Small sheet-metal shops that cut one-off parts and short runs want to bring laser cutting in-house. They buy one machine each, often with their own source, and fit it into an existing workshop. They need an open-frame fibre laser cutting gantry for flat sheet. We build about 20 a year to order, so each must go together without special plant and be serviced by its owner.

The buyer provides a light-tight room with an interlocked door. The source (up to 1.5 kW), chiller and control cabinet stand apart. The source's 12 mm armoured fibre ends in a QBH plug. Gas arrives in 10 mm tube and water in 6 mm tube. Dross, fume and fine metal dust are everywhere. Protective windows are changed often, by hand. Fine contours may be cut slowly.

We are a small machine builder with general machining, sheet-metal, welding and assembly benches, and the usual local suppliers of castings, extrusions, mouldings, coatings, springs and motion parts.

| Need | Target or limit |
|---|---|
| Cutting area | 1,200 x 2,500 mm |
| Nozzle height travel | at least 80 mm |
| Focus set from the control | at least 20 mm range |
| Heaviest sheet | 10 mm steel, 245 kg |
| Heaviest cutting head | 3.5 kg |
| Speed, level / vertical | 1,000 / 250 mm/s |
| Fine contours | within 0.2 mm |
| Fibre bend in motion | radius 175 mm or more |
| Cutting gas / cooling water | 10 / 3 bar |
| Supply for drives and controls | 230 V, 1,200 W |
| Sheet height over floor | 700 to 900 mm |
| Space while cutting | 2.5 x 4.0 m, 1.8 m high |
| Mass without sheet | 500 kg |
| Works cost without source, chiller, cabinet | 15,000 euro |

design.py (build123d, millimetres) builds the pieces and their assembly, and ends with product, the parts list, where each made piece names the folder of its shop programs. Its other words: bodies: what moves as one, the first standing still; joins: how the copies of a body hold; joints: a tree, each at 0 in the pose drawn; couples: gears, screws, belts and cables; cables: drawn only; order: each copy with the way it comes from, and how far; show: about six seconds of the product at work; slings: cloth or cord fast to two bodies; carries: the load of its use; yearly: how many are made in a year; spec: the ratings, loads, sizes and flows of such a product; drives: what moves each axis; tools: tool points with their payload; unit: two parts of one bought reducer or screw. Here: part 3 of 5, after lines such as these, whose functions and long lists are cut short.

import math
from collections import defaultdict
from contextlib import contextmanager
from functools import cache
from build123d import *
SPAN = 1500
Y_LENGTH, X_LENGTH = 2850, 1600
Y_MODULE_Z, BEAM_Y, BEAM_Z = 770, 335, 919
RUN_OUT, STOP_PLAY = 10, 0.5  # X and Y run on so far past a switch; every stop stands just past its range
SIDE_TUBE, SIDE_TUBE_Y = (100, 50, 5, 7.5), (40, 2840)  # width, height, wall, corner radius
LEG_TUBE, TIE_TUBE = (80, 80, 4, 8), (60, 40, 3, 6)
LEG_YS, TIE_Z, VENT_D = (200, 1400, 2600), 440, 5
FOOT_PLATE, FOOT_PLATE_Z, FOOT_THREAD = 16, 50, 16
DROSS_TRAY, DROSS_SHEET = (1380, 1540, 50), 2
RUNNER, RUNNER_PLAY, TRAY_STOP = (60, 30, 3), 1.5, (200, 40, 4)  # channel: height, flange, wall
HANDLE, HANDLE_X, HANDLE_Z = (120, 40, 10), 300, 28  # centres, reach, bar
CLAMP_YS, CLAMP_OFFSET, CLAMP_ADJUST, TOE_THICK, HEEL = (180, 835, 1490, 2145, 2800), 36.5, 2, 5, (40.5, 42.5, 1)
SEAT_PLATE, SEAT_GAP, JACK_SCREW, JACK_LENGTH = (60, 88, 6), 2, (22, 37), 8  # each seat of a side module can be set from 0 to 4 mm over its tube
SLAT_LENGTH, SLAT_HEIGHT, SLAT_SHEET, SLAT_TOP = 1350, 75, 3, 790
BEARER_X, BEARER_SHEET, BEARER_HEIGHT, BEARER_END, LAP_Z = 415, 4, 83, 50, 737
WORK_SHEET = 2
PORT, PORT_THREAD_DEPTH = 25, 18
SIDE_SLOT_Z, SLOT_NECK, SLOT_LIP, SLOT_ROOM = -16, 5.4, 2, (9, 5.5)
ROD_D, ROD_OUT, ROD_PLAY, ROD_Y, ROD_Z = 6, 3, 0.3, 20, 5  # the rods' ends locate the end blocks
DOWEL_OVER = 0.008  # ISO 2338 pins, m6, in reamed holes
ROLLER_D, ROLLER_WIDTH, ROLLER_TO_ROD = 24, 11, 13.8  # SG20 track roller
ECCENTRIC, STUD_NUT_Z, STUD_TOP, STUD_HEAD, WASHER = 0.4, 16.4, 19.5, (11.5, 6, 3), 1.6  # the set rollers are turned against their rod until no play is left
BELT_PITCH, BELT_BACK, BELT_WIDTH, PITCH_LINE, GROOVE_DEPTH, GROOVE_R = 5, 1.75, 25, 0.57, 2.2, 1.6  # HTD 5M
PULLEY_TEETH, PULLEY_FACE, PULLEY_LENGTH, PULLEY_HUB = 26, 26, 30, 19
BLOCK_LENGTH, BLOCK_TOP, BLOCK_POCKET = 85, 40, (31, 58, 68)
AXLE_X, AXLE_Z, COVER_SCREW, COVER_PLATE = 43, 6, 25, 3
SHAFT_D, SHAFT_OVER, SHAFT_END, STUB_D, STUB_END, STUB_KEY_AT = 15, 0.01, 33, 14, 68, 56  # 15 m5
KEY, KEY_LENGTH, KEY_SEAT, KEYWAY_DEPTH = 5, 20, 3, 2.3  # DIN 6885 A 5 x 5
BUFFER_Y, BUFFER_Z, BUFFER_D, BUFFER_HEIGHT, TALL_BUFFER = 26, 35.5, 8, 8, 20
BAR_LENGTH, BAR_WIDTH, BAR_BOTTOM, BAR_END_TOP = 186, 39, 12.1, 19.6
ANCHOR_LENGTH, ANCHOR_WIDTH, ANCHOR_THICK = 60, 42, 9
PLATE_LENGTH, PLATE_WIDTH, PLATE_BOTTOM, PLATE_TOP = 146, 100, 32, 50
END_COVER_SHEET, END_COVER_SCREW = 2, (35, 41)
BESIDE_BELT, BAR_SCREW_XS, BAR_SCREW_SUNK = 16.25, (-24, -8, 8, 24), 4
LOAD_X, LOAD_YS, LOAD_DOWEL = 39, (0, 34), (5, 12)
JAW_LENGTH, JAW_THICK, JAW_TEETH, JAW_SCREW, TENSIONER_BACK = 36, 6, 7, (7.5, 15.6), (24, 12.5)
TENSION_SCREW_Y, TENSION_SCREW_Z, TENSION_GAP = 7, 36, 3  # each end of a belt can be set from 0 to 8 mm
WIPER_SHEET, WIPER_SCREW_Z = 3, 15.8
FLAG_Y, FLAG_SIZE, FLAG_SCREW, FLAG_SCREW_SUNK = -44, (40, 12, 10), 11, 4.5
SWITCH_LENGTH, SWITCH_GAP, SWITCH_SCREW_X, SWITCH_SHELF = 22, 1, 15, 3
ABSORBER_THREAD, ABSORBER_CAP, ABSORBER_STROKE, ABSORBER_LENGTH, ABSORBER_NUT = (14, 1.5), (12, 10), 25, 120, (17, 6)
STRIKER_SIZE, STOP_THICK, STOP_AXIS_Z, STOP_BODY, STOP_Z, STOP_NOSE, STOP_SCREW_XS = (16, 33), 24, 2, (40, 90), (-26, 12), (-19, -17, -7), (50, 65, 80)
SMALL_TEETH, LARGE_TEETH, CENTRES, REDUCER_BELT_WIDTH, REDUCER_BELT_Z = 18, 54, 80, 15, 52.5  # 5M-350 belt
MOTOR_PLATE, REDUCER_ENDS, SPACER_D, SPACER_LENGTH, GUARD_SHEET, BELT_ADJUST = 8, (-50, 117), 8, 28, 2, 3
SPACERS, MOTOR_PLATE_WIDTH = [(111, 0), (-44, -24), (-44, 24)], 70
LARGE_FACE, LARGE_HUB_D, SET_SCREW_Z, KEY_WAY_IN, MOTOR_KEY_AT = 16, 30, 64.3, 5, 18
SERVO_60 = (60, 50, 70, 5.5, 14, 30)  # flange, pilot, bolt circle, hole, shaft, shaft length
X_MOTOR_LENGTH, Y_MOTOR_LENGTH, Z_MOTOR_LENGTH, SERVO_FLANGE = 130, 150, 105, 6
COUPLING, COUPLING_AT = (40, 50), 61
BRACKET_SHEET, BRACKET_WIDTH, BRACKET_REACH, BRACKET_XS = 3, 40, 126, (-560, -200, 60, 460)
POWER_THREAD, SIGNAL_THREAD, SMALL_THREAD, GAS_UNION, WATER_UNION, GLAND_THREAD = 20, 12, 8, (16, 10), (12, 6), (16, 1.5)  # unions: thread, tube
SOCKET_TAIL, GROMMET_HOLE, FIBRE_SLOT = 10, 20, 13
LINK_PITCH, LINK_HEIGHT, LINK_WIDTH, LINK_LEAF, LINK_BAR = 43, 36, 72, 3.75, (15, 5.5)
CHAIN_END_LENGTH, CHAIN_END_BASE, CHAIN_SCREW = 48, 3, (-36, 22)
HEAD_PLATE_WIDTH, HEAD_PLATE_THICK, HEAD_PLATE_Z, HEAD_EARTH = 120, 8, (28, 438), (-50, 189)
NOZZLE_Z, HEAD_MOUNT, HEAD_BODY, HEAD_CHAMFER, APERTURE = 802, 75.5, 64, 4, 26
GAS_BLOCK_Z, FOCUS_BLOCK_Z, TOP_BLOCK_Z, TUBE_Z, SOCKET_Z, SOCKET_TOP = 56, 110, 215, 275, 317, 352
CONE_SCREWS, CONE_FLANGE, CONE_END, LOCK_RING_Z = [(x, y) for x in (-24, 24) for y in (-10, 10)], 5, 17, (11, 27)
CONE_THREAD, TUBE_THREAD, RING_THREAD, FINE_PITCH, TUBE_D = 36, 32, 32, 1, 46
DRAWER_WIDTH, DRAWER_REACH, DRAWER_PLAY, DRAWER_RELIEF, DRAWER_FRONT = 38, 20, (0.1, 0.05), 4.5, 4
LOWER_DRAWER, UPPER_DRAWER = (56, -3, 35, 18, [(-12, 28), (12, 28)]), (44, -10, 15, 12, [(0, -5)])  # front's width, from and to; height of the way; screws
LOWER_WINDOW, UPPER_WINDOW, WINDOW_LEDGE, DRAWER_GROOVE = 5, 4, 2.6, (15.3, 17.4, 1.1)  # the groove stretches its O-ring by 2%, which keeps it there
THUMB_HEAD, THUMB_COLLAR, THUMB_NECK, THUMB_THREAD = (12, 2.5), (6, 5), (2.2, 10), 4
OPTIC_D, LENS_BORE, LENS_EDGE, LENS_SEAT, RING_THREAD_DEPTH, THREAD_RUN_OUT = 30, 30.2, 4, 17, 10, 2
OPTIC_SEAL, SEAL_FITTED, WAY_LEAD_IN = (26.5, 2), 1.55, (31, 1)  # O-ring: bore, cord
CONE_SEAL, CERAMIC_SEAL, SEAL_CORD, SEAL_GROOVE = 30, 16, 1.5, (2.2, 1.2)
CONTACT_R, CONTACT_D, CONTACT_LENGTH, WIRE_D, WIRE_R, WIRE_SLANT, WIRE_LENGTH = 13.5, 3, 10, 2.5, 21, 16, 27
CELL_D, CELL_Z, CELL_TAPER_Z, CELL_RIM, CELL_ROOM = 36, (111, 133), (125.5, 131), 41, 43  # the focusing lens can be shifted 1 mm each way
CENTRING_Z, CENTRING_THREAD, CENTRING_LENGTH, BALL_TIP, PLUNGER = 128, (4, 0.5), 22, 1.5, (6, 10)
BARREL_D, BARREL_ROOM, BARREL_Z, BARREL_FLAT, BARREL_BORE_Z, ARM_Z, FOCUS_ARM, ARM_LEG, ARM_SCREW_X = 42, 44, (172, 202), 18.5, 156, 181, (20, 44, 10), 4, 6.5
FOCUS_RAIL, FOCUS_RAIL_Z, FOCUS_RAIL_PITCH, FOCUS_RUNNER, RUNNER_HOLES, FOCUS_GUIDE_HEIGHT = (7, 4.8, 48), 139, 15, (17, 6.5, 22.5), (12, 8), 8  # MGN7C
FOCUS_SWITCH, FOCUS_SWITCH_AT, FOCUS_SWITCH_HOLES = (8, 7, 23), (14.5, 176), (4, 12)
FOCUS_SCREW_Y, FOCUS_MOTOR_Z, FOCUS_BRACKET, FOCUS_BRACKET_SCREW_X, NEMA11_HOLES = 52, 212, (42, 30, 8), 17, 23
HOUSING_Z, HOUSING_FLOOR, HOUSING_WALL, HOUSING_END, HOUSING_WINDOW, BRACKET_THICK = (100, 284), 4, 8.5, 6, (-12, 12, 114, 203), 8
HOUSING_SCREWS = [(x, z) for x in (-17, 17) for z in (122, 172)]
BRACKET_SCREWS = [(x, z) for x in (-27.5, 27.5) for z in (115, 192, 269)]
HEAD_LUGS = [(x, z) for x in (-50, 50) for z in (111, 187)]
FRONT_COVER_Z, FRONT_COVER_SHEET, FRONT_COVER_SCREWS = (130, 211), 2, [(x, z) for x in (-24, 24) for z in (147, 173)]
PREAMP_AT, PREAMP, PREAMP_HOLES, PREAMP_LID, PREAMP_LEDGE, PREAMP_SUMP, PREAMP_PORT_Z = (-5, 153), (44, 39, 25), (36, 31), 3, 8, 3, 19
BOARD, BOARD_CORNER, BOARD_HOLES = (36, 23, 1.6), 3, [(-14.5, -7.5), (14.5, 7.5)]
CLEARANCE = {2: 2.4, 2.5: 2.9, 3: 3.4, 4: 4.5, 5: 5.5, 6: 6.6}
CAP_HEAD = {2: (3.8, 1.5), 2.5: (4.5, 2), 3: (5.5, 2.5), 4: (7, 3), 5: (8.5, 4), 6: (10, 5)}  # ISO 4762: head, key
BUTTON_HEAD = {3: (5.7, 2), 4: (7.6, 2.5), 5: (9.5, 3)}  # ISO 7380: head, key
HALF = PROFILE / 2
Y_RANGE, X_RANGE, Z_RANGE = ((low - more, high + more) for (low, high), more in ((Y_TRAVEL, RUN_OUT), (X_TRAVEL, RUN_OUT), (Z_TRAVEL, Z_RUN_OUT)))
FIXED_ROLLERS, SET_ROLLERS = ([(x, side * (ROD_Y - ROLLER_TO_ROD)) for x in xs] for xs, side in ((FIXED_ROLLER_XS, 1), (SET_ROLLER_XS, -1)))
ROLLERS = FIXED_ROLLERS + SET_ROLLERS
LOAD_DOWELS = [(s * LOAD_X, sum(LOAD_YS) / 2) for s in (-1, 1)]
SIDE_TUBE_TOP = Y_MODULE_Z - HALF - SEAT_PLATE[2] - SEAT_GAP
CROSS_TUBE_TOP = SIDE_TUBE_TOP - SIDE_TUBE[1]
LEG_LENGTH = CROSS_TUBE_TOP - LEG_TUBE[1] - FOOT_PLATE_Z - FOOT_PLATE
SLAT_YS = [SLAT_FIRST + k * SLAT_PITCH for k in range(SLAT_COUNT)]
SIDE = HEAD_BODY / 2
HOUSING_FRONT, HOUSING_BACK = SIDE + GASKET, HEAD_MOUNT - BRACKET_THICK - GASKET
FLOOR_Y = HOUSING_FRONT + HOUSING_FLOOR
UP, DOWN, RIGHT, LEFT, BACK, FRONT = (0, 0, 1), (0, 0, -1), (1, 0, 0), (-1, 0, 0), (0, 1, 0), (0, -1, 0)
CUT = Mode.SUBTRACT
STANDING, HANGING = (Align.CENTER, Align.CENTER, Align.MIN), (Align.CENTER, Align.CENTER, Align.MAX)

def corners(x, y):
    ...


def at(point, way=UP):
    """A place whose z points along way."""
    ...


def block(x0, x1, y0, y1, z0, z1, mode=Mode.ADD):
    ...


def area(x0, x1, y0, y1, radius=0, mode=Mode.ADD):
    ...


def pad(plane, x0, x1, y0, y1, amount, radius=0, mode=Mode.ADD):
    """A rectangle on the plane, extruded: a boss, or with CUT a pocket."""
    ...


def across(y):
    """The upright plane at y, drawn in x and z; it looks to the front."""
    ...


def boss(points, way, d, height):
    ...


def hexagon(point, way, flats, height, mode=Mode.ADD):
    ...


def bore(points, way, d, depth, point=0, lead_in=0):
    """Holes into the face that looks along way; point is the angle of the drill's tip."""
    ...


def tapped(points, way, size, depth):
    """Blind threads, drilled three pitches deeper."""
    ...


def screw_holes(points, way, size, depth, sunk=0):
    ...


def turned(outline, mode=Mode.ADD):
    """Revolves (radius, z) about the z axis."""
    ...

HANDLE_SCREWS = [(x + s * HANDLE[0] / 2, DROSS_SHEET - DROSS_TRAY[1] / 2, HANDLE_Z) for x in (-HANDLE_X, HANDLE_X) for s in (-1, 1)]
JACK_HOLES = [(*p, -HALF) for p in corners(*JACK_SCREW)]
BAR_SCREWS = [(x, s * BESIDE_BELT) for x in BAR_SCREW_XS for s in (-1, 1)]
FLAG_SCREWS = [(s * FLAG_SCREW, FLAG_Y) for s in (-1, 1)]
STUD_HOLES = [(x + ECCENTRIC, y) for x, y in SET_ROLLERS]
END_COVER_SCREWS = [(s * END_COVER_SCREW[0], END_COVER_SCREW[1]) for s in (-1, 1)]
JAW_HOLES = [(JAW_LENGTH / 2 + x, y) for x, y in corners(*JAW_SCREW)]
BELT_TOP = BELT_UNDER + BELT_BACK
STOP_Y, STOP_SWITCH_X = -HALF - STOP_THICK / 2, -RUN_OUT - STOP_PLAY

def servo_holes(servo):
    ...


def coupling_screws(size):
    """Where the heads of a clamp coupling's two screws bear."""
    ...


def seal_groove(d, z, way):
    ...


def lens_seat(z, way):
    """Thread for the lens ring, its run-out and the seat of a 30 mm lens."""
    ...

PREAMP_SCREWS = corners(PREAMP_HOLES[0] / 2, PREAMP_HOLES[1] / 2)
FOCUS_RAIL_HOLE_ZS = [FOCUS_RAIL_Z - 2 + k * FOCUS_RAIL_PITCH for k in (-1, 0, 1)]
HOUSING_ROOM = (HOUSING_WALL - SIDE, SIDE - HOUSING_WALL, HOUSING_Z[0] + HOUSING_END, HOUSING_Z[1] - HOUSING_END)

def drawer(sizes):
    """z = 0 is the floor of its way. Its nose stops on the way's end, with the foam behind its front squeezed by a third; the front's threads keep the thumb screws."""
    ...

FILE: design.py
LOWER_RING_Z = WINDOW_LEDGE + SEAL_FITTED + LOWER_WINDOW
DRAWER_THREAD_Z = LOWER_RING_Z + 2


def make_lower_drawer():
    """A closed cell: the window lies on an O-ring on the ledge, under a threaded ring; a second O-ring seals the drawer to its way's floor."""
    height, (inner, outer, depth) = LOWER_DRAWER[3], DRAWER_GROOVE
    with BuildPart() as tongue:
        drawer(LOWER_DRAWER)
        for d, z in ((RING_THREAD, DRAWER_THREAD_Z), (RING_THREAD - FINE_PITCH, DRAWER_THREAD_Z - THREAD_RUN_OUT), (LENS_BORE, WINDOW_LEDGE)):
            bore([(0, 0, height)], UP, d, height - z)
        turned([(inner, 0), (outer, 0), (outer, DRAWER_PLAY[0] + depth), (inner, DRAWER_PLAY[0] + depth)], CUT)
    return tongue.part


def make_upper_drawer():
    """It goes in upside down, so its window lies in the pocket by its weight."""
    with BuildPart() as tongue:
        drawer(UPPER_DRAWER)
        bore([(0, 0, 0)], DOWN, LENS_BORE, UPPER_WINDOW + SEAL_FITTED)
    return tongue.part


def make_thumb_screw():
    """Its neck turns freely in the drawer's front, so that the loosened screw is the drawer's handle."""
    with BuildPart() as screw:
        boss([(0, 0, THUMB_COLLAR[1])], UP, *THUMB_HEAD)
        with Locations((0, 0, THUMB_COLLAR[1])), PolarLocations(THUMB_HEAD[0] / 2, 20):
            Cylinder(0.4, THUMB_HEAD[1], align=STANDING, mode=CUT)
        boss([(0, 0, 0)], UP, *THUMB_COLLAR)
        boss([(0, 0, 0)], DOWN, *THUMB_NECK)
        boss([(0, 0, -THUMB_NECK[1])], DOWN, 3, THUMB_THREAD)
    return screw.part


def make_front_cover():
    with BuildPart() as cover:
        with BuildSketch():
            area(HEAD_CHAMFER - SIDE, SIDE - HEAD_CHAMFER, *FRONT_COVER_Z, 2)
            with Locations(*FRONT_COVER_SCREWS):
                Circle(CLEARANCE[3] / 2, mode=CUT)
        extrude(amount=FRONT_COVER_SHEET)
    return cover.part


def cone_outline():
    """Outside of the sensor cone from its tip up, with the lock ring's thread, and its bore from the top down."""
    r, flange, spigot = CONE_THREAD / 2, GAS_BLOCK_Z - CONE_FLANGE, APERTURE / 2 - 0.03
    outside = [(r - 0.8, CONE_END), (r, CONE_END + 0.8), (r, 26), (r - 0.8, 26), (r - 0.8, 29), (19, 29), (22, flange), (SIDE - 1, flange), (SIDE - 1, GAS_BLOCK_Z), (spigot, GAS_BLOCK_Z), (spigot, GAS_BLOCK_Z + 2.5), (spigot - 0.5, GAS_BLOCK_Z + 3)]
    return outside, [(11, GAS_BLOCK_Z + 3), (7, 30), (7, CONE_END)]


CONTACT_AT, CERAMIC_PINS = (-CONTACT_R, 0, CONE_END), [(0, s * CONTACT_R, CONE_END) for s in (-1, 1)]
WIRE_MOUTH, WIRE_WAY = (-WIRE_R, 0, GAS_BLOCK_Z), (-math.sin(math.radians(WIRE_SLANT)), 0, math.cos(math.radians(WIRE_SLANT)))
CONE_HOLES = [(CERAMIC_PINS, DOWN, 2.2, 4), ([CONTACT_AT], DOWN, CONTACT_D, CONTACT_LENGTH), ([CONTACT_AT], DOWN, WIRE_D, CONTACT_LENGTH + 4)]


def make_sensor_cone():
    """Two pins clock the ceramic, so that its contact meets the sprung pin; the pin's wire goes up a slanted hole."""
    outside, inside = cone_outline()
    with BuildPart() as cone:
        turned([*outside, *inside])
        screw_holes([(*p, GAS_BLOCK_Z) for p in CONE_SCREWS], UP, 3, CONE_FLANGE)
        for holes in CONE_HOLES:
            bore(*holes, point=118)
        bore([Vector(WIRE_MOUTH) + Vector(WIRE_WAY)], WIRE_WAY, WIRE_D, WIRE_LENGTH + 1, point=118)
    return cone.part


LOCK_RING_D, LOCK_FLUTES, LOCK_FLUTE_LENGTH, CERAMIC_D, CERAMIC_COLLAR = 44, 12, 10, 28, 4


def make_lock_ring():
    (z0, z1), lip, r = LOCK_RING_Z, CONE_END - CERAMIC_COLLAR, CONE_THREAD / 2
    with BuildPart() as ring:
        turned([(CERAMIC_D / 2 + 0.1, z0), (LOCK_RING_D / 2, z0), (LOCK_RING_D / 2, z1), (r, z1), (r, CONE_END), (r + 0.3, CONE_END), (r + 0.3, lip), (CERAMIC_D / 2 + 0.1, lip)])
        with Locations((0, 0, z0)), PolarLocations(LOCK_RING_D / 2 + 2.3, LOCK_FLUTES):
            Cylinder(3.5, LOCK_FLUTE_LENGTH, align=STANDING, mode=CUT)
    return ring.part


def make_ceramic_ring():
    with BuildPart() as ring:
        turned([(5.5, 9), (CERAMIC_D / 2, 9), (CERAMIC_D / 2, CONE_END - CERAMIC_COLLAR), (16, CONE_END - CERAMIC_COLLAR), (16, CONE_END), (5.5, CONE_END)])
        seal_groove(CERAMIC_SEAL, CONE_END, UP)
        boss(CERAMIC_PINS, UP, 2, 2.5)
    return ring.part


def make_contact_pin():
    with BuildPart() as pin:
        Cylinder(CONTACT_D / 2 - 0.025, CONTACT_LENGTH, align=STANDING)
    return pin.part


def make_nozzle():
    with BuildPart() as nozzle:
        turned([(0.75, 0), (2, 0), (14, 6.5), (14, 9), (5.5, 9), (5.5, 14), (4, 14), (0.75, 1.5)])
    return nozzle.part


def tube_outline():
    r, s = TUBE_THREAD / 2, RING_THREAD / 2
    outside = [(r - 0.8, TUBE_Z - 10), (r, TUBE_Z - 9.2), (r, TUBE_Z - 3), (r - 0.8, TUBE_Z - 3), (r - 0.8, TUBE_Z), (TUBE_D / 2, TUBE_Z), (TUBE_D / 2, SOCKET_Z)]
    return outside, [(s, SOCKET_Z), (s, SOCKET_Z - 10), (s + 0.3, SOCKET_Z - 10), (s + 0.3, SOCKET_Z - 13), (APERTURE / 2, SOCKET_Z - 13), (APERTURE / 2, TUBE_Z - 10)]


def make_collimator_tube():
    outside, inside = tube_outline()
    with BuildPart() as tube:
        turned([*outside, *inside])
    return tube.part


def make_fibre_socket():
    r, z = TUBE_D / 2, SOCKET_Z
    with BuildPart() as socket:
        turned([(8, z - 9), (RING_THREAD / 2, z - 9), (RING_THREAD / 2, z), (r, z), (r, z + 18), (r - 1, z + 18), (r - 1, z + 20), (r + 1, z + 20), (r + 1, z + 29), (r - 5, SOCKET_TOP), (8, SOCKET_TOP)])
    return socket.part


PLUG_BARB_Z, PLUG_TOP = SOCKET_TOP + 16, SOCKET_TOP + 90


def make_fibre_plug():
    z = SOCKET_TOP
    with BuildPart() as plug:
        turned([(0, z - 65), (5, z - 65), (8, z - 50), (8, z), (14, z), (14, z + 24), (10, z + 28), (10, PLUG_TOP - 3), (8, PLUG_TOP), (0, PLUG_TOP)])
        for s in (-1, 1):
            boss([(0, 0, PLUG_BARB_Z)], (s, 0, 0), 8, 23)
    return plug.part

def make_fibre_plug_sleeve():
    with BuildPart() as sleeve:
        turned([(10, SOCKET_TOP + 30), (13, SOCKET_TOP + 30), (13, SOCKET_TOP + 56), (10, SOCKET_TOP + 58)])
    return sleeve.part


def make_lens_barrel():
    (z0, z1), r = BARREL_Z, BARREL_D / 2
    with BuildPart() as barrel:
        turned([(APERTURE / 2, z0), (r - 0.5, z0), (r, z0 + 0.5), (r, z1), (APERTURE / 2, z1)])
        lens_seat(z1, UP)
        block(-r, r, BARREL_FLAT, BARREL_D, z0, z1, CUT)
        bore([(s * ARM_SCREW_X, BARREL_FLAT, ARM_Z) for s in (-1, 1)], BACK, 3, BARREL_FLAT)
    return barrel.part


CELL_OUTLINE = [(CELL_D / 2, CELL_Z[0]), (CELL_D / 2, CELL_TAPER_Z[0]), (CELL_RIM / 2, CELL_TAPER_Z[1]), (CELL_RIM / 2, CELL_Z[1])]
CELL_SLOPE = (CELL_RIM - CELL_D) / 2 / (CELL_TAPER_Z[1] - CELL_TAPER_Z[0])
BALL_R = CELL_D / 2 + CELL_SLOPE * (CENTRING_Z - CELL_TAPER_Z[0]) + BALL_TIP * math.hypot(1, CELL_SLOPE)  # from the axis to the centre of each ball tip


def make_lens_cell():
    """Two centring screws and a spring plunger bear on its taper, which wedges it up against the roof of its recess."""
    with BuildPart() as cell:
        turned([(APERTURE / 2, CELL_Z[0]), *CELL_OUTLINE, (APERTURE / 2, CELL_Z[1])])
        lens_seat(CELL_Z[0], DOWN)
    return cell.part


def make_centring_screw():
    """The centre of its ball tip is at z = 0."""
    length = CENTRING_LENGTH - BALL_TIP
    with BuildPart() as screw:
        boss([(0, 0, 0)], UP, CENTRING_THREAD[0], length)
        Sphere(BALL_TIP)
        hexagon((0, 0, length), DOWN, 2, 2.5, CUT)
    return screw.part


PLUNGER_NOSE = 1


def make_spring_plunger():
    with BuildPart() as body:
        boss([(0, 0, PLUNGER_NOSE)], UP, *PLUNGER)
        bore([(0, 0, PLUNGER_NOSE)], DOWN, 2 * BALL_TIP + 0.05, PLUNGER[1] - 3)
        hexagon((0, 0, PLUNGER_NOSE + PLUNGER[1]), DOWN, 3, 2, CUT)
    return body.part


def make_plunger_pin():
    """Pressed in by half of its stroke."""
    with BuildPart() as pin:
        boss([(0, 0, 0)], UP, 2 * BALL_TIP, PLUNGER[1] / 2)
        Sphere(BALL_TIP, arc_size2=0)
    return pin.part


RING_NOSE, RING_LENGTH, RING_SLOT = 2.5, 8.5, (2.5, 1.5)


def ring_outline():
    r = RING_THREAD / 2
    return [(OPTIC_D / 2, 0), (OPTIC_D / 2, RING_NOSE - 0.5), (r, RING_NOSE + 0.5), (r, RING_LENGTH)]


def make_lens_ring():
    with BuildPart() as ring:
        turned([(APERTURE / 2, 0), *ring_outline(), (APERTURE / 2, RING_LENGTH)])
        block(-RING_THREAD, RING_THREAD, -RING_SLOT[0] / 2, RING_SLOT[0] / 2, RING_LENGTH - RING_SLOT[1], RING_LENGTH, CUT)
    return ring.part


def lens(crown):
    r = APERTURE / 2 - 0.5
    with BuildPart() as glass:
        with BuildSketch(Plane.XZ):
            with BuildLine():
                Polyline((r, 0), (OPTIC_D / 2, 0), (OPTIC_D / 2, LENS_EDGE), (r, LENS_EDGE))
                TangentArc((0, LENS_EDGE + crown), (r, LENS_EDGE), tangent=(1, 0))
                TangentArc((0, -crown), (r, 0), tangent=(1, 0))
                Line((0, -crown), (0, LENS_EDGE + crown))
            make_face()
        revolve(axis=Axis.Z)
    return glass.part


def make_collimating_lens():
    return lens(0.9)


def make_focusing_lens():
    return lens(0.7)


def window(thick):
    with BuildPart() as glass:
        Cylinder(OPTIC_D / 2, thick, align=STANDING)
    return glass.part


def make_lower_window():
    return window(LOWER_WINDOW)


def make_upper_window():
    return window(UPPER_WINDOW)


FOCUS_NUT_SCREWS = [(0, FOCUS_SCREW_Y + s * 7) for s in (-1, 1)]
FOCUS_BRACKET_Z = FOCUS_MOTOR_Z - FOCUS_BRACKET[2] / 2


RUNNER_TOP = SIDE + FOCUS_GUIDE_HEIGHT
RUNNER_THREADS = [(x, RUNNER_TOP, FOCUS_RAIL_Z + z) for x, z in corners(RUNNER_HOLES[0] / 2, RUNNER_HOLES[1] / 2)]
FOCUS_RAIL_SUNK = 2.3
FOCUS_SWITCH_SCREWS = [(FOCUS_SWITCH_AT[0], FOCUS_SWITCH_AT[1] + z) for z in FOCUS_SWITCH_HOLES]


def make_focus_rail():
    width, height, length = FOCUS_RAIL
    with BuildPart() as rail:
        block(-width / 2, width / 2, SIDE, SIDE + height, FOCUS_RAIL_Z - length / 2, FOCUS_RAIL_Z + length / 2)
        bore([(s * width / 2, SIDE + 3.3, FOCUS_RAIL_Z - length / 2) for s in (-1, 1)], DOWN, 1.3, length)
        screw_holes([(0, SIDE + height, z) for z in FOCUS_RAIL_HOLE_ZS], BACK, 2, height, sunk=FOCUS_RAIL_SUNK)
    return rail.part


def make_focus_rail_block():
    width, height, length = FOCUS_RUNNER
    z0, z1 = FOCUS_RAIL_Z - length / 2, FOCUS_RAIL_Z + length / 2
    with BuildPart() as runner:
        block(-width / 2, width / 2, RUNNER_TOP - height, RUNNER_TOP, z0, z1)
        block(-FOCUS_RAIL[0] / 2 - 0.02, FOCUS_RAIL[0] / 2 + 0.02, SIDE, SIDE + FOCUS_RAIL[1] + 0.02, z0, z1, CUT)
        boss([(s * FOCUS_RAIL[0] / 2, SIDE + 3.3, z0) for s in (-1, 1)], UP, 1.26, length)
        bore(RUNNER_THREADS, BACK, 2, 2.6)
    return runner.part


def make_focus_switch():
    """It sees the flank of the arm at the top of the stroke."""
    (width, height, length), (x, z) = FOCUS_SWITCH, FOCUS_SWITCH_AT
    with BuildPart() as switch:
        block(x - width / 2, x + width / 2, FLOOR_Y, FLOOR_Y + height, z, z + length)
        screw_holes([(i, FLOOR_Y, k) for i, k in FOCUS_SWITCH_SCREWS], FRONT, 2, height)
    return switch.part


def make_focus_arm():
    """Carries the barrel and the nut; its leg is screwed to the ball guide's block."""
    width, length, height = FOCUS_ARM
    z0, z1 = ARM_Z - height / 2, ARM_Z + height / 2
    with BuildPart() as arm:
        with BuildSketch(Plane.YZ.offset(-width / 2)) as outline:
            area(BARREL_FLAT, BARREL_FLAT + length, z0, z1)
            area(RUNNER_TOP, RUNNER_TOP + ARM_LEG, FOCUS_RAIL_Z - RUNNER_HOLES[1], z0)
            fillet(outline.vertices().group_by(Axis.Y)[1].sort_by(Axis.X)[1:3], 3.2)
        extrude(amount=width)
        bore([(0, FOCUS_SCREW_Y, z1)], UP, 8, height)
        tapped([(*p, z1) for p in FOCUS_NUT_SCREWS], UP, 2.5, 6)
        screw_holes([(s * ARM_SCREW_X, BARREL_FLAT + length, ARM_Z) for s in (-1, 1)], BACK, 3, length)
        screw_holes(RUNNER_THREADS, FRONT, 2, ARM_LEG)
    return arm.part


def make_focus_nut():
    with BuildPart() as nut:
        turned([(2.53, -8), (3.97, -8), (3.97, 0), (9.5, 0), (9.5, 3), (2.53, 3)])
        screw_holes([(x, y - FOCUS_SCREW_Y, 3) for x, y in FOCUS_NUT_SCREWS], UP, 2.5, 3)
    return nut.part


FOCUS_MOTOR_HOLES = [(*p, 0) for p in corners(NEMA11_HOLES / 2, NEMA11_HOLES / 2)]


def make_focus_motor():
    with BuildPart() as stator:
        with BuildSketch() as outline:
            Rectangle(28, 28)
            chamfer(outline.vertices(), 1)
        extrude(amount=32)
        boss([(0, 0, 32)], UP, 26, 12)
        boss([(0, 0, 0)], DOWN, 22, 2)
        bore(FOCUS_MOTOR_HOLES, DOWN, 2.5, 4.5)
        bore([(0, 0, -2)], DOWN, 5.1, 8)
        bore([(0, 0, 4.95)], DOWN, 14.1, 20.1)
    return stator.part


def make_focus_screw():
    with BuildPart() as rotor:
        turned([(0, -60), (2.5, -60), (2.5, 5), (7, 5), (7, 25), (0, 25)])
    return rotor.part


def make_focus_motor_bracket():
    width, depth, height = FOCUS_BRACKET
    with BuildPart() as bracket:
        block(-width / 2, width / 2, FLOOR_Y, FLOOR_Y + depth, FOCUS_MOTOR_Z - height, FOCUS_MOTOR_Z)
        bore([(0, FOCUS_SCREW_Y, FOCUS_MOTOR_Z)], UP, 22, height, lead_in=0.3)
        screw_holes([(i, FOCUS_SCREW_Y + j, FOCUS_MOTOR_Z) for i, j, _ in FOCUS_MOTOR_HOLES], UP, 2.5, height)
        screw_holes([(s * FOCUS_BRACKET_SCREW_X, FLOOR_Y + depth, FOCUS_BRACKET_Z) for s in (-1, 1)], BACK, 3, depth, sunk=3.5)
    return bracket.part


def make_focus_housing():
    with BuildPart() as housing:
        pad(across(HOUSING_BACK), -SIDE, SIDE, *HOUSING_Z, HOUSING_BACK - HOUSING_FRONT, 3)
        pad(across(HOUSING_BACK), *HOUSING_ROOM, HOUSING_BACK - FLOOR_Y, 6.5, CUT)
        pad(across(FLOOR_Y), *HOUSING_WINDOW, HOUSING_FLOOR, 4.5, CUT)
        screw_holes([(x, FLOOR_Y, z) for x, z in HOUSING_SCREWS], BACK, 4, HOUSING_FLOOR)
        bore([(s * FOCUS_BRACKET_SCREW_X, FLOOR_Y, FOCUS_BRACKET_Z) for s in (-1, 1)], BACK, 3, HOUSING_FLOOR)
        bore([(x, FLOOR_Y, z) for x, z in FOCUS_SWITCH_SCREWS], BACK, 2, HOUSING_FLOOR)
        tapped([(x, HOUSING_BACK, z) for x, z in BRACKET_SCREWS], BACK, 4, 10)
        bore([(0, FOCUS_SCREW_Y, HOUSING_Z[1])], UP, SIGNAL_THREAD, HOUSING_END)
    return housing.part


def make_head_bracket():
    with BuildPart() as bracket:
        with BuildSketch(across(HEAD_MOUNT)) as outline:
            area(-SIDE, SIDE, *HOUSING_Z)
            for x, z in HEAD_LUGS:
                area(0, math.copysign(HEAD_PLATE_WIDTH / 2, x), z - 11, z + 11)
            fillet(outline.vertices(), 5.5)
        extrude(amount=BRACKET_THICK)
        screw_holes([(x, HEAD_MOUNT, z) for x, z in BRACKET_SCREWS], BACK, 4, BRACKET_THICK, sunk=4.5)
        screw_holes([(x, HEAD_MOUNT, z) for x, z in HEAD_LUGS], BACK, 6, BRACKET_THICK)
    return bracket.part


def make_preamplifier_case():
    length, width, height = PREAMP
    with BuildPart() as case:
        pad(Plane.XY, -length / 2, length / 2, -width / 2, width / 2, height, 2)
        pad(Plane.XY.offset(height), -BOARD[0] / 2 - 0.7, BOARD[0] / 2 + 0.7, -BOARD[1] / 2 - 0.7, BOARD[1] / 2 + 0.7, PREAMP_LEDGE - height, 3.5, CUT)
        pad(Plane.XY.offset(PREAMP_LEDGE), -11, 11, -11, 11, -PREAMP_SUMP, 3.5, CUT)
        screw_holes([(*p, height) for p in PREAMP_SCREWS], UP, 3, height)
        bore([(*p, PREAMP_LEDGE) for p in BOARD_HOLES], UP, 2, PREAMP_LEDGE)
        for s in (-1, 1):
            bore([(s * length / 2, 0, PREAMP_PORT_Z)], (s, 0, 0), 8, 4)
    return case.part


def make_preamplifier_lid():
    with BuildPart() as lid:
        with BuildSketch():
            RectangleRounded(*PREAMP[:2], 2)
            with Locations(*PREAMP_SCREWS):
                Circle(CLEARANCE[3] / 2, mode=CUT)
        extrude(amount=PREAMP_LID)
    return lid.part


def make_preamplifier_board():
    with BuildPart() as board:
        with BuildSketch():
            RectangleRounded(*BOARD[:2], BOARD_CORNER)
            with Locations(*BOARD_HOLES):
                Circle(1.1, mode=CUT)
        extrude(amount=BOARD[2])
    return board.part


# ---------------------------------------------------------------- work lying on the slats
def offcut(outline, windows=()):
    with BuildPart() as sheet:
        with BuildSketch():
            area(*outline)
            for window_area in windows:
                area(*window_area, mode=CUT)
        extrude(amount=WORK_SHEET)
    return sheet.part


def make_laying_square():
    return offcut((0, 390, 0, 615), [(42, 390, 42, 615)])


def make_cut_sheet():
    tees = [shape for x in range(42, 450, 85) for shape in ((x - 36, x + 36, 467, 505, 8), (x - 12, x + 12, 438, 480, 5))]
    strips = [(x0, x1, y0, y1) for y0, y1 in ((6, 88), (96, 180)) for x0, x1 in ((85, 300), (304, 520), (524, 812))]
    return offcut((0, 820, 0, 598), [(8, 812, 189, 430), *strips, *tees])


def make_window_plate():
    return offcut((0, 320, 0, 380), [(88, 194, 162, 282), (201, 307, 162, 282), (90, 320, 298, 380)])


def make_small_plate():
    return offcut((0, 105, 0, 192))


def make_rusty_sheet():
    return offcut((0, 720, 0, 550), [(20 + 110 * i, 115 + 110 * i, 40 + 100 * j, 75 + 100 * j, 12) for i in range(4) for j in range(5)])


def make_crescent_part():
    with BuildPart() as part:
        with BuildSketch():
            with BuildLine():
                ThreePointArc((0, 0), (-185, 260), (-120, 500))
                ThreePointArc((-120, 500), (-35, 615), (80, 690))
                ThreePointArc((80, 690), (-52, 350), (0, 0))
            make_face()
            area(-140, -70, 170, 360, 5, CUT)
        extrude(amount=WORK_SHEET)
    return part.part


def make_fin_part():
    with BuildPart() as part:
        with BuildSketch():
            with BuildLine():
                Polyline((475, 392), (475, 400), (0, 400), (0, 0), (10, 0))
                ThreePointArc((10, 0), (150, 245), (475, 392))
            make_face()
        extrude(amount=WORK_SHEET)
    return part.part


# ---------------------------------------------------------------- standard parts
def make_cap_screw(size, length):
    head, key = CAP_HEAD[size]
    r, tip = size / 2, 0.12 * size
    with BuildPart() as screw:
        turned([(0, -length), (r - tip, -length), (r, tip - length), (r, 0), (head / 2, 0), (head / 2, 0.9 * size), (head / 2 - 0.08 * size, size), (0, size)])
        hexagon((0, 0, size), DOWN, key, 0.55 * size, CUT)
    return screw.part


def make_button_screw(size, length):
    head, key = BUTTON_HEAD[size]
    r, tip, height = size / 2, 0.12 * size, 0.55 * size
    with BuildPart() as screw:
        turned([(0, -length), (r - tip, -length), (r, tip - length), (r, 0), (head / 2, 0), (head / 2, 0.15 * height), (0.45 * head, 0.4 * height), (0.38 * size, height), (0, height)])
        hexagon((0, 0, height), DOWN, key, 0.6 * height, CUT)
    return screw.part


def make_set_screw(size, length):
    with BuildPart() as screw:
        turned([(0, -length), (0.38 * size, -length), (size / 2, 0.12 * size - length), (size / 2, 0), (0, 0)])
        hexagon((0, 0, 0), DOWN, size / 2, 0.4 * length, CUT)
    return screw.part


def make_nut(size, flats, height):
    with BuildPart() as nut:
        hexagon((0, 0, 0), UP, flats, height)
        bore([(0, 0, height)], UP, size, height)
    return nut.part


def make_washer():
    with BuildPart() as washer:
        turned([(3.2, 0), (6, 0), (6, WASHER), (3.2, WASHER)])
    return washer.part


def make_dowel(d, length):
    r = (d + DOWEL_OVER) / 2
    with BuildPart() as pin:
        turned([(0, 0), (0.4 * d, 0), (r, d / 10), (r, length - d / 10), (0.4 * d, length), (0, length)])
    return pin.part


def make_diamond_pin():
    """Relieved on both sides along x, where it enters the second block."""
    with BuildPart() as pin:
        add(make_dowel(3, 10))
        for s in (-1, 1):
            block(s * 0.6, s * 2, -2, 2, 5, 10, CUT)
    return pin.part


def make_key():
    with BuildPart() as key:
        with BuildSketch(Plane.YZ):
            SlotOverall(KEY_LENGTH, KEY, rotation=90)
        extrude(amount=KEY)
    return key.part


def make_slot_nut():
    with BuildPart() as nut:
        Box(14, SLOT_ROOM[0] - 1, 5, align=HANGING)
        bore([(0, 0, 0)], UP, 5, 5)
    return nut.part


def make_inner_ring(bearing):
    d, _, width, ring = bearing
    with BuildPart() as inner:
        turned([(d / 2, 0), (ring / 2, 0), (ring / 2, width), (d / 2, width)])
    return inner.part


def make_outer_ring(bearing):
    _, outside, width, ring = bearing
    r, seal, rim = ring / 2 + 0.03, outside / 2 - 2.5, outside / 2
    with BuildPart() as outer:
        turned([(r, 0.3), (seal, 0.3), (seal, 0), (rim, 0), (rim, width), (seal, width), (seal, width - 0.3), (r, width - 0.3)])
    return outer.part


TRACK_ROLLER = (6, ROLLER_D, ROLLER_WIDTH, 12)


def make_roller():
    with BuildPart() as tyre:
        add(make_outer_ring(TRACK_ROLLER))
        with Locations((0, 0, ROLLER_WIDTH / 2)):
            Torus(ROLLER_TO_ROD, ROD_D / 2 + 0.01, mode=CUT)
    return tyre.part


def make_o_ring(d, cord):
    with BuildPart() as ring:
        Torus((d + cord) / 2, cord / 2)
    return ring.part


def make_cable_gland():
    with BuildPart() as gland:
        turned([(0, -8), (8, -8), (8, 0), (7.6, 0), (7.6, 5.5), (10.6, 5.5), (10.6, 19), (7.6, 25), (0, 25)])
        hexagon((0, 0, 0), UP, 19, 3.5)
        bore([(0, 0, 25)], UP, 10, 33)
    return gland.part


def make_water_plug():
    return make_set_screw(5, 6)


def make_buffer(height):
    with BuildPart() as buffer:
        turned([(0, -6), (1.5, -6), (1.5, 0), (BUFFER_D / 2, 0), (BUFFER_D / 2, height - 2), (BUFFER_D / 2 - 1.5, height), (0, height)])
    return buffer.part


def make_proximity_switch():
    with BuildPart() as switch:
        Cylinder(4, SWITCH_LENGTH, align=HANGING)
    return switch.part


def screw_in_port(d, length, collar, height, passage, depth=None):
    """A socket or union: thread toward -z, shoulder at z = 0."""
    with BuildPart() as port:
        boss([(0, 0, 0)], DOWN, d, length)
        hexagon((0, 0, 0), UP, collar, 3)
        boss([(0, 0, 3)], UP, d, height - 3)
        bore([(0, 0, height)], UP, passage, depth or height + length)
    return port.part


def make_keyed_socket(d, key_angle):
    """The place of its key is its coding."""
    r = d / 2 - 2
    with BuildPart() as socket:
        add(screw_in_port(d, SOCKET_TAIL, d + 3, 14, 2 * r, depth=9))
        with Locations((0, 0, 5)), PolarLocations(r, 1, start_angle=key_angle):
            Box(2, 2, 8, align=STANDING)
    return socket.part


def make_union(d, tube):
    return screw_in_port(d, 16, d + 3, 18, tube + 0.1)


def make_small_socket():
    return screw_in_port(SMALL_THREAD, 4, 10, 16, 5.2)


def make_earth_stud():
    with BuildPart() as stud:
        boss([(0, 0, -6)], UP, 5, 20)
        hexagon((0, 0, 0), UP, 10, 3)
        turned([(0, 3), (5, 3), (5, 5), (0, 5)])
        hexagon((0, 0, 5), UP, 8, 4)
    return stud.part


def make_grommet():
    r, t = GROMMET_HOLE / 2, BRACKET_SHEET
    with BuildPart() as grommet:
        turned([(7, 2), (r + 2.5, 2), (r + 2.5, 0), (r, 0), (r, -t), (r + 1, -t), (r, -t - 2), (7, -t - 2)])
    return grommet.part


# ---------------------------------------------------------------- putting it together, in the order of assembly
PLACES, BODIES, JOINS, JOINTS, COUPLES, BENCHES = defaultdict(list), defaultdict(list, frame=[]), [], [], [], [[]]
ORDER, WORLD = BENCHES[0], Location()
# Screws that turn with a shaft, hold a setting or clamp little metal get thread lock.
LOCKED = {("Set", 4, 5), ("Set", 4, 8), ("Set", 5, JACK_LENGTH), ("Cap", 2, 6), ("Cap", 2, 10), ("Cap", 5, 20), ("Button", 3, 8), ("Button", 5, 10), ("Button", 5, 12), ("Cap", 4, 50), ("Cap", 5, 12), ("Cap", 6, 20)}
NUT_M5, THIN_NUT_M5 = "Nut M5, thread lock", "Thin nut M5, thread lock"


def point(frame, p=(0, 0, 0)):
    return [round(v, 4) for v in (frame * Pos(*p)).position]


def heading(frame, way):
    return [round(v, 6) for v in (frame * Pos(*way)).position - frame.position]


def new(piece, body, *places):
    """Copies of a piece at these places, moving with that body."""
    names = [f"{piece}-{len(PLACES[piece]) + k + 1}" for k in range(len(places))]
    PLACES[piece] += places
    if body:
        BODIES[body] += names
    return names


def put(names, way=UP, travel=60, frame=WORLD, **more):
    BENCHES[-1].append({"put": names, "from": heading(frame, way), "travel": travel, **more})
    return names


def lay_in(names, how):
    BENCHES[-1].append({"put": names, "in_place": how})
    return names


@contextmanager
def bench(name):
    """What is put in here is built aside, and goes in as "@name"."""
    BENCHES.append([])
    yield
    ORDER.append({"group": name, "steps": BENCHES.pop()})


def fit(piece, body, frame, points, way, travel=25):
    """Copies whose z points along way, put in from that side."""
    return put(new(piece, body, *[frame * at(p, way) for p in points]), way, travel, frame)


def screws(kind, size, length, body, frame, points, way, travel=None):
    lock = ", thread lock" if (kind, size, length) in LOCKED else ""
    return fit(f"{kind} screw M{size}x{length}{lock}", body, frame, points, way, travel or length + 2)


def join(first, second, how):
    JOINS.extend([a, b, how] for a in first for b in second)


def hinge(name, on, frame, p=(0, 0, 0)):
    JOINTS.append({"name": name, "type": "hinge", "on": on, "moves": name, "at": point(frame, p), "axis": heading(frame, UP)})


def slide(name, on, moves, where, axis, travel, **more):
    return {"name": name, "type": "slide", "on": on, "moves": moves, "at": where, "axis": list(axis), "range": list(travel), **more}


def bearing(kind, place, body, shaft_body, seat, journal, way=UP, travel=25):
    outer, inner = new(f"{kind} outer ring", body, place), new(f"{kind} inner ring", shaft_body, place)
    put(outer + inner, way, travel, place)
    join(outer, seat, "press")
    join(inner, journal, "press")


def key_in(shaft_place, d, z, body, keyed_shaft):
    key = put(new("Key", body, shaft_place * Pos(d / 2 - KEY_SEAT, 0, z)), RIGHT, 10, shaft_place)
    join(key, keyed_shaft, "press")


def build_frame():
    """MIG welded, then painted."""
    along_y, sides, top = Rot(0, 0, 90), (-SPAN / 2, SPAN / 2), CROSS_TUBE_TOP - LEG_TUBE[1]
    legs, ties = {}, []
    for y in LEG_YS:
        cross = put(new("Cross tube", "frame", Pos(0, y, top + LEG_TUBE[1] / 2)))
        for x in sides:
            legs[x, y] = put(new("Leg", "frame", Pos(x, y, top - LEG_LENGTH / 2) * Rot(0, 90, 0)), DOWN)
            join(legs[x, y], cross + put(new("Foot plate", "frame", Pos(x, y, FOOT_PLATE_Z)), DOWN), "weld")
        ties += put(new("Cross tie", "frame", Pos(0, y, TIE_Z)), FRONT, 90)
        join(ties[-1:], legs[sides[0], y] + legs[sides[1], y], "weld")
    crosses = [f"Cross tube-{k + 1}" for k in range(len(LEG_YS))]
    for x in sides:
        for y0, y1 in zip(LEG_YS, LEG_YS[1:]):
            join(put(new("Long tie", "frame", Pos(x, (y0 + y1) / 2, TIE_Z) * along_y), (math.copysign(1, x), 0, 0), 90), legs[x, y0] + legs[x, y1], "weld")
    join(put(new("Side tube", "frame", *[Pos(x, sum(SIDE_TUBE_Y) / 2, SIDE_TUBE_TOP - SIDE_TUBE[1] / 2) * along_y for x in sides])), crosses, "weld")
    bearers = put(new("Slat bearer", "frame", *[Location(Plane((x - BEARER_SHEET / 2, 0, CROSS_TUBE_TOP), BACK, RIGHT)) for x in (-BEARER_X, BEARER_X)]))
    join(bearers, crosses, "weld")
    tie_top, runner_x = TIE_Z + TIE_TUBE[1] / 2, DROSS_TRAY[0] / 2 + RUNNER_PLAY + RUNNER[2]
    join(put(new("Tray runner", "frame", *[Location(Plane((s * runner_x, LEG_YS[1], tie_top + RUNNER[0] / 2), BACK, (-s, 0, 0))) for s in (-1, 1)]), UP, 20), ties, "weld")
    join(put(new("Tray stop", "frame", Location(Plane((0, LEG_YS[1], tie_top), RIGHT, FRONT))), UP, 20), ties[1:2], "weld")
    for x, y in legs:
        with bench(name := f"foot {len(PLACES['Levelling foot']) + 1}"):
            put(new("Levelling foot", "frame", Pos(x, y, 0)))
            put(new("Nut M16", "frame", Pos(x, y, FOOT_PLATE_Z - 14.8)), UP, 70)
        put([f"@{name}"], DOWN, 50)
    for name, turn in (("front tray", 0), ("rear tray", 180)):
        tray = Pos(0, LEG_YS[1], tie_top + RUNNER[2]) * Rot(0, 0, turn) * Pos(0, -(DROSS_TRAY[1] + TRAY_STOP[2]) / 2, 0)
        with bench(name):
            put(new("Dross tray", name, tray))
            fit("Tray handle", name, tray, [(x, -DROSS_TRAY[1] / 2, HANDLE_Z) for x in (-HANDLE_X, HANDLE_X)], FRONT)
            screws("Button", 5, 10, name, tray, HANDLE_SCREWS, BACK)
        put([f"@{name}"], FRONT, DROSS_TRAY[1] + 10, tray)
        JOINTS.append(slide(name, "frame", name, point(tray), heading(tray, FRONT), (0, DROSS_TRAY[1]), comes_out=True))
    return bearers


def build_end(name, end, body, shaft_body, shaft_piece, stub_side, covers):
    """An end block with its pulley. Gives the shaft's frame, the pulley and the shaft."""
    axle = end * at((AXLE_X, 0, AXLE_Z), (0, stub_side, 0))
    with bench(f"{name} shaft"):
        spindle = put(new(shaft_piece, shaft_body, axle))
        key_in(axle, SHAFT_D, 0, shaft_body, spindle)
    with bench(f"{name} pulley"):
        pulley = put(new("Module pulley", shaft_body, axle))
        for s in (-1, 1):
            join(pulley, fit("Pulley flange", shaft_body, axle, [(0, 0, s * PULLEY_FACE / 2)], (0, 0, s), 10), "stake")
    with bench(name):
        housing = put(new("End block", body, end))
        put([f"@{name} pulley"], LEFT, 75, end)
        put([f"@{name} shaft"], UP, 110, axle)
        screws("Set", 4, 8, shaft_body, axle, [(-SHAFT_D / 2 - 8, 0, 0)], LEFT, 55)
        for s in (-1, 1):
            side = end * at((AXLE_X, 0, AXLE_Z), (0, s, 0))
            bearing("Pulley bearing", side * Pos(0, 0, PULLEY_LENGTH / 2), body, shaft_body, housing, spindle, travel=60)
            put(new("Bearing cover", body, side * Pos(0, 0, HALF)), UP, 50, side)
            if s in covers:
                screws("Button", 4, 10, body, side, [(*p, HALF + COVER_PLATE) for p in corners(COVER_SCREW, COVER_SCREW)], UP)
        fit("Buffer", body, end, [(0, s * BUFFER_Y, BUFFER_Z) for s in (-1, 1)], LEFT, 10)
    return axle, pulley, spindle


def build_carriage(name, carriage, body):
    """The roller bar with its rollers and wipers. Gives the rollers' tyres."""
    tyres = []
    with bench(f"{name} roller bar"):
        put(new("Roller bar", body, carriage))
        put(new("Washer M6", body, *[carriage * at((*p, BAR_BOTTOM), DOWN) for p in ROLLERS]), DOWN, 10, carriage)
        for k, p in enumerate(ROLLERS):
            place = carriage * Pos(*p, ROD_Z - ROLLER_WIDTH / 2)
            tyres += new("Roller", f"{name} roller {k + 1}", place)
            put(tyres[-1:] + new("Roller inner ring", body, place), DOWN, 15, carriage)
            hinge(f"{name} roller {k + 1}", body, place, (0, 0, ROLLER_WIDTH / 2))
        screws("Cap", 6, 20, body, carriage, [(*p, ROD_Z - ROLLER_WIDTH / 2) for p in FIXED_ROLLERS], DOWN)
        put(new("Eccentric stud", body, *[carriage * Pos(*p, 0) for p in SET_ROLLERS]), DOWN, 28, carriage)
        fit(THIN_NUT_M5, body, carriage, [(*p, STUD_NUT_Z) for p in STUD_HOLES], UP, 15)
        for end in (-1, 1):
            put(new("Rod wiper", body, carriage * Location(Plane((end * BAR_LENGTH / 2, 0, 0), (0, end, 0), (end, 0, 0)))), (end, 0, 0), 10, carriage)
            screws("Button", 3, 8, body, carriage, [(end * (BAR_LENGTH / 2 + WIPER_SHEET), 0, WIPER_SCREW_Z)], (end, 0, 0))
    return tyres


def build_module(name, axis, module, length, body, moving, carriage, shaft_piece, stub_side, slot_nuts):
    """One belt module; it is driven at its +x end. Gives the drive shaft's frame and the shaft."""
    ends = [module * Rot(0, 0, turn) * Pos(length / 2, 0, 0) for turn in (0, 180)]
    axle, pulley, spindle = build_end(f"{name} drive end", ends[0], body, f"{axis} shaft", shaft_piece, stub_side, [-stub_side] if name != "left" else [-1, 1])
    idler_axle, idler, _ = build_end(f"{name} idler end", ends[1], body, f"{name} idler", "Idler shaft", 1, [-1, 1])
    tyres = build_carriage(name, carriage, moving)
    with bench(f"{name} carriage plate"):
        plate = put(new("Carriage plate", moving, carriage))
        join(fit("Dowel 5x12", moving, carriage, [(*p, PLATE_TOP - LOAD_DOWEL[1] + 5) for p in LOAD_DOWELS], UP, 15), plate, "press")
        piece, height, screw = ("Striker", STRIKER_SIZE[1], 35) if axis == "Y" else ("Switch flag", FLAG_SIZE[2], 12)
        put(new(piece, moving, carriage), DOWN, 15)
        screws("Cap", 4, screw, moving, carriage, [(*p, PLATE_BOTTOM - height + FLAG_SCREW_SUNK) for p in FLAG_SCREWS], DOWN)
    with bench(f"{name} module"):
        extrusion = put(new(f"{axis} profile", body, Location(module.position, carriage.orientation)))  # its hole for the tommy bar faces the set rollers
        rods = put(new(f"{axis} guide rod", body, *[module * Pos(0, s * ROD_Y, ROD_Z) for s in (-1, 1)]), LEFT, length + 10, module)
        join(rods, extrusion, "crimp")  # slid in; then the lips of the seat are rolled down on them
        for place in sorted(slot_nuts, key=lambda place: -(module.inverse() * place).position.X):
            put(new("Slot nut", body, place), LEFT, (module.inverse() * place).position.X + length / 2 + 15, module)
        put([f"@{name} roller bar"], LEFT, (module.inverse() * carriage).position.X + length / 2 + BAR_LENGTH, module)
        for end, kind in zip(ends, ("drive", "idler")):
            put([f"@{name} {kind} end"], RIGHT, 20, end)
            screws("Cap", 5, 100, body, end, [(BLOCK_LENGTH, y, z) for y, z in corners(PORT, PORT)], RIGHT)
        jaws = [carriage * Rot(0, 0, turn) * Pos(ANCHOR_LENGTH / 2 + TENSION_GAP, 0, 0) for turn in (0, 180)]
        put(new("Belt clamp", moving, *jaws), UP, 30)
        band = lay_in(new(f"{axis} belt", body, module * at((-length / 2 - AXLE_X, 0, AXLE_Z), BACK)), "threaded")
        for jaw in jaws:
            put(new("Belt tensioner", moving, jaw), UP, 30)
            screws("Cap", 3, 12, moving, jaw, [(*p, BELT_TOP + JAW_THICK) for p in JAW_HOLES], UP)
        put(new("Belt anchor", moving, carriage), UP, 30)
        put([f"@{name} carriage plate"], UP, 30)
        screws("Cap", 3, 20, moving, carriage, [(*p, PLATE_TOP - BAR_SCREW_SUNK) for p in BAR_SCREWS], UP)
        for jaw in jaws:
            screws("Cap", 4, 50, moving, jaw, [(JAW_LENGTH, s * TENSION_SCREW_Y, TENSION_SCREW_Z) for s in (-1, 1)], RIGHT, 62)
        for end in (-1, 1):
            put(new("Carriage end cover", moving, carriage * Location(Plane((end * PLATE_LENGTH / 2, 0, 0), (0, end, 0), (end, 0, 0)))), (end, 0, 0), 10, carriage)
            screws("Button", 3, 8, moving, carriage, [(end * (PLATE_LENGTH / 2 + END_COVER_SHEET), y, z) for y, z in END_COVER_SCREWS], (end, 0, 0))
    hinge(f"{name} idler", body, idler_axle)
    COUPLES.append({"follows": f"{name} idler", "drive": f"{axis} shaft", "between": idler + pulley, "belt": band[0]})
    if name != "left":
        hinge(f"{axis} shaft", body, axle)
        COUPLES.append({"follows": f"{axis} shaft", "drive": axis, "ratio": stub_side * 360 / (PULLEY_TEETH * BELT_PITCH) * sum(heading(module, RIGHT)), "between": pulley + [f"Belt tensioner-{len(PLACES['Belt tensioner'])}"], "belt": band[0]})
    for k, (tyre, (_, y)) in enumerate(zip(tyres, ROLLERS)):
        rod = rods[(module.inverse() * carriage * Pos(0, y, 0)).position.Y > 0]
        COUPLES.append({"follows": f"{name} roller {k + 1}", "drive": axis, "between": [tyre, rod], "friction": True})
    return axle, spindle

def build_reducer(axis, axle, spindle, frame, body):
    """Motor and 3:1 belt stage; frame has z along the shaft and x toward the motor."""
    shaft_body, rotor_body, face = f"{axis} shaft", f"{axis} rotor", HALF + COVER_PLATE
    rotor = frame * Pos(CENTRES, 0, face)
    motor = rotor * Rot(0, 0, 0 if axis == "Y" else 90)
    put(new("Motor plate", body, frame * Pos(0, 0, face)), UP, 45, frame)
    screws("Button", 4, 20, body, frame, [(*p, face + MOTOR_PLATE) for p in corners(COVER_SCREW, COVER_SCREW)], UP)
    with bench(f"{axis} motor"):
        servo = put(new(f"{axis} motor", body, motor) + new(f"{axis} motor rotor", rotor_body, rotor))
        key_in(rotor, SERVO_60[4], MOTOR_KEY_AT, rotor_body, servo[1:])
        small = put(new("Motor pulley", rotor_body, frame * Pos(CENTRES, 0, 0)), UP, 30, frame)
        screws("Set", 4, 5, rotor_body, frame, [(CENTRES, STUB_D / 2 + 5, REDUCER_BELT_Z - LARGE_FACE / 2 - 4.3)], BACK)
    put([f"@{axis} motor"], DOWN, 35, frame)
    screws("Cap", 5, 12, body, motor, [(*p, -SERVO_FLANGE) for p in servo_holes(SERVO_60)], DOWN)
    key_in(axle, STUB_D, STUB_KEY_AT, shaft_body, spindle)
    large = put(new("Large pulley", shaft_body, axle), UP, 30, axle)
    screws("Set", 4, 8, shaft_body, axle, [(0, STUB_D / 2 + 8, SET_SCREW_Z)], BACK)
    band = lay_in(new("Reducer belt", body, frame * Pos(0, 0, REDUCER_BELT_Z)), "threaded")
    fit("Guard spacer", body, frame, [(*p, face + MOTOR_PLATE) for p in SPACERS], UP, 35)
    put(new("Belt hood" if axis == "Y" else "Belt guard", body, frame * Pos(0, 0, face + MOTOR_PLATE + SPACER_LENGTH)), UP, 45, frame)
    screws("Button", 4, 35, body, frame, [(*p, face + MOTOR_PLATE + SPACER_LENGTH + GUARD_SHEET) for p in SPACERS], UP)
    hinge(rotor_body, body, motor)
    COUPLES.append({"follows": rotor_body, "drive": shaft_body, "between": small + large, "belt": band[0]})
    return motor


def clamp_up(piece, size, screw, length, body, place, shafts):
    join([f"{piece}-{len(PLACES[piece])}"], shafts, "clamp")
    screws("Cap", screw, length, body, place, coupling_screws(size), BACK)


def side_nut(module, x):
    return module * at((x, SLOT_LIP - HALF, SIDE_SLOT_Z), FRONT)


def build_switch(module, x, body):
    """An inductive limit switch that looks up at the carriage's flag."""
    place = module * Pos(x, 0, 0)
    put(new("Switch bracket", body, place), FRONT, 15, module)
    screws("Button", 5, 10, body, place, [(SWITCH_SCREW_X, -HALF - BRACKET_SHEET, SIDE_SLOT_Z)], FRONT)
    fit("Proximity switch", body, place, [(0, FLAG_Y, PLATE_BOTTOM - FLAG_SIZE[2] - SWITCH_GAP)], UP, 35)
    fit("Switch nut", body, place, [(0, FLAG_Y, SWITCH_SHELF)], UP, 20)
    return point(place, (0, FLAG_Y, PLATE_BOTTOM - FLAG_SIZE[2] - SWITCH_GAP - SWITCH_LENGTH))


def build_absorber(body, tip, mount_end):
    """tip has z toward what strikes; the lock nut bears on the mount's far end."""
    put(new("Shock absorber", body, tip) + new("Absorber rod", body, tip), UP, ABSORBER_LENGTH, tip)
    fit("Absorber nut", body, tip, [(0, 0, -mount_end)], DOWN, 35)


def bolts(body, points):
    """M5 screws from above with their nuts; points are (x, y, top, grip)."""
    screws("Button", 5, 12 if points[0][3] < 7 else 16, body, WORLD, [(x, y, z) for x, y, z, _ in points], UP)
    fit(NUT_M5, body, WORLD, [(x, y, z - grip) for x, y, z, grip in points], DOWN, 10)


def build_chain(axis, place, pivots, fixed, moving, sheets):
    """The links hang between two end brackets, one on each body."""
    links = new(f"{axis} cable chain", "bridge", place) + new(f"{axis} chain caps", "bridge", place)
    ends = [place, place * Pos(pivots[-1][0], 0, pivots[-1][1])]
    put(links + new("Chain end", moving, ends[0]) + new("Outer chain end", fixed, ends[1]), UP, 45)
    for end, body, sheet in zip(ends, (moving, fixed), sheets):
        bolts(body, [(*point(end, (CHAIN_SCREW[0], s * CHAIN_SCREW[1], CHAIN_END_BASE - LINK_HEIGHT / 2)), CHAIN_END_BASE + sheet) for s in (-1, 1)])
    return [[name, fixed, moving] for name in links]


# Frame, slats, side modules and cross shaft
BEARERS = build_frame()
SLATS = put(new("Slat", "frame", *[Location(Plane((0, y + SLAT_SHEET / 2, SLAT_TOP - SLAT_HEIGHT), RIGHT, FRONT)) for y in SLAT_YS]), UP, 30)
join(SLATS, BEARERS, "rests")
LEFT_MODULE, RIGHT_MODULE = (Pos(s * SPAN / 2, Y_LENGTH / 2, Y_MODULE_Z) * Rot(0, 0, 90) for s in (-1, 1))
Y_CARRIAGES = [Pos(s * SPAN / 2, BEAM_Y, Y_MODULE_Z) * Rot(0, 0, 90 * s) for s in (-1, 1)]
Y_REACH = FLAG_SIZE[0] / 2 + STOP_PLAY
Y_STOPS = [[Pos(s * (SPAN / 2 - STOP_Y), BEAM_Y + end + way * Y_REACH, Y_MODULE_Z) * Rot(0, 0, 90 * way) for end, way in zip(Y_RANGE, (-1, 1))] for s in (-1, 1)]
STOP_NUTS = [[at((s * (SPAN / 2 + HALF - SLOT_LIP), point(stop, (x, 0, 0))[1], Y_MODULE_Z + SIDE_SLOT_Z), (s, 0, 0)) * Rot(0, 0, 90) for stop in stops for x in STOP_SCREW_XS] for s, stops in zip((-1, 1), Y_STOPS)]
RIGHT_AXLE, RIGHT_SHAFT = build_module("right", "Y", RIGHT_MODULE, Y_LENGTH, "frame", "bridge", Y_CARRIAGES[1], "Through shaft", -1, STOP_NUTS[1])
LEFT_AXLE, LEFT_SHAFT = build_module("left", "Y", LEFT_MODULE, Y_LENGTH, "frame", "bridge", Y_CARRIAGES[0], "Drive shaft", -1, STOP_NUTS[0])
SEATS = [module * Pos(y - Y_LENGTH / 2, 0, 0) for module in (LEFT_MODULE, RIGHT_MODULE) for y in CLAMP_YS]
put(new("Seat plate", "frame", *SEATS), UP, 20)
screws("Set", 5, JACK_LENGTH, "frame", WORLD, [point(seat, (x, y, SIDE_TUBE_TOP - Y_MODULE_Z + JACK_LENGTH)) for seat in SEATS for x, y, _ in JACK_HOLES], UP)
put(["@right module"])
COUPLINGS = [RIGHT_AXLE * Pos(0, 0, -COUPLING_AT), LEFT_AXLE * Pos(0, 0, COUPLING_AT)]
put(new("Shaft coupling", "Y shaft", COUPLINGS[0]), LEFT, 40)
CROSS_SHAFT = put(new("Cross shaft", "Y shaft", Pos(0, Y_LENGTH + AXLE_X, Y_MODULE_Z + AXLE_Z)), LEFT, 25)
clamp_up("Shaft coupling", COUPLING, 5, 16, "Y shaft", COUPLINGS[0], RIGHT_SHAFT + CROSS_SHAFT)
put(new("Shaft coupling", "Y shaft", COUPLINGS[1]), LEFT, 25)
put(["@left module"], LEFT, 90)
clamp_up("Shaft coupling", COUPLING, 5, 16, "Y shaft", COUPLINGS[1], LEFT_SHAFT + CROSS_SHAFT)
for module in (LEFT_MODULE, RIGHT_MODULE):
    for turn in (0, 180):
        clamps = [module * Pos(y - Y_LENGTH / 2, 0, 0) * Rot(0, 0, turn) for y in CLAMP_YS]
        put(new("Toe clamp", "frame", *clamps), BACK, 10, clamps[0])
        screws("Button", 5, 30, "frame", WORLD, [point(clamp, (0, CLAMP_OFFSET, SIDE_SLOT_Z - SLOT_NECK / 2 + TOE_THICK)) for clamp in clamps], UP)
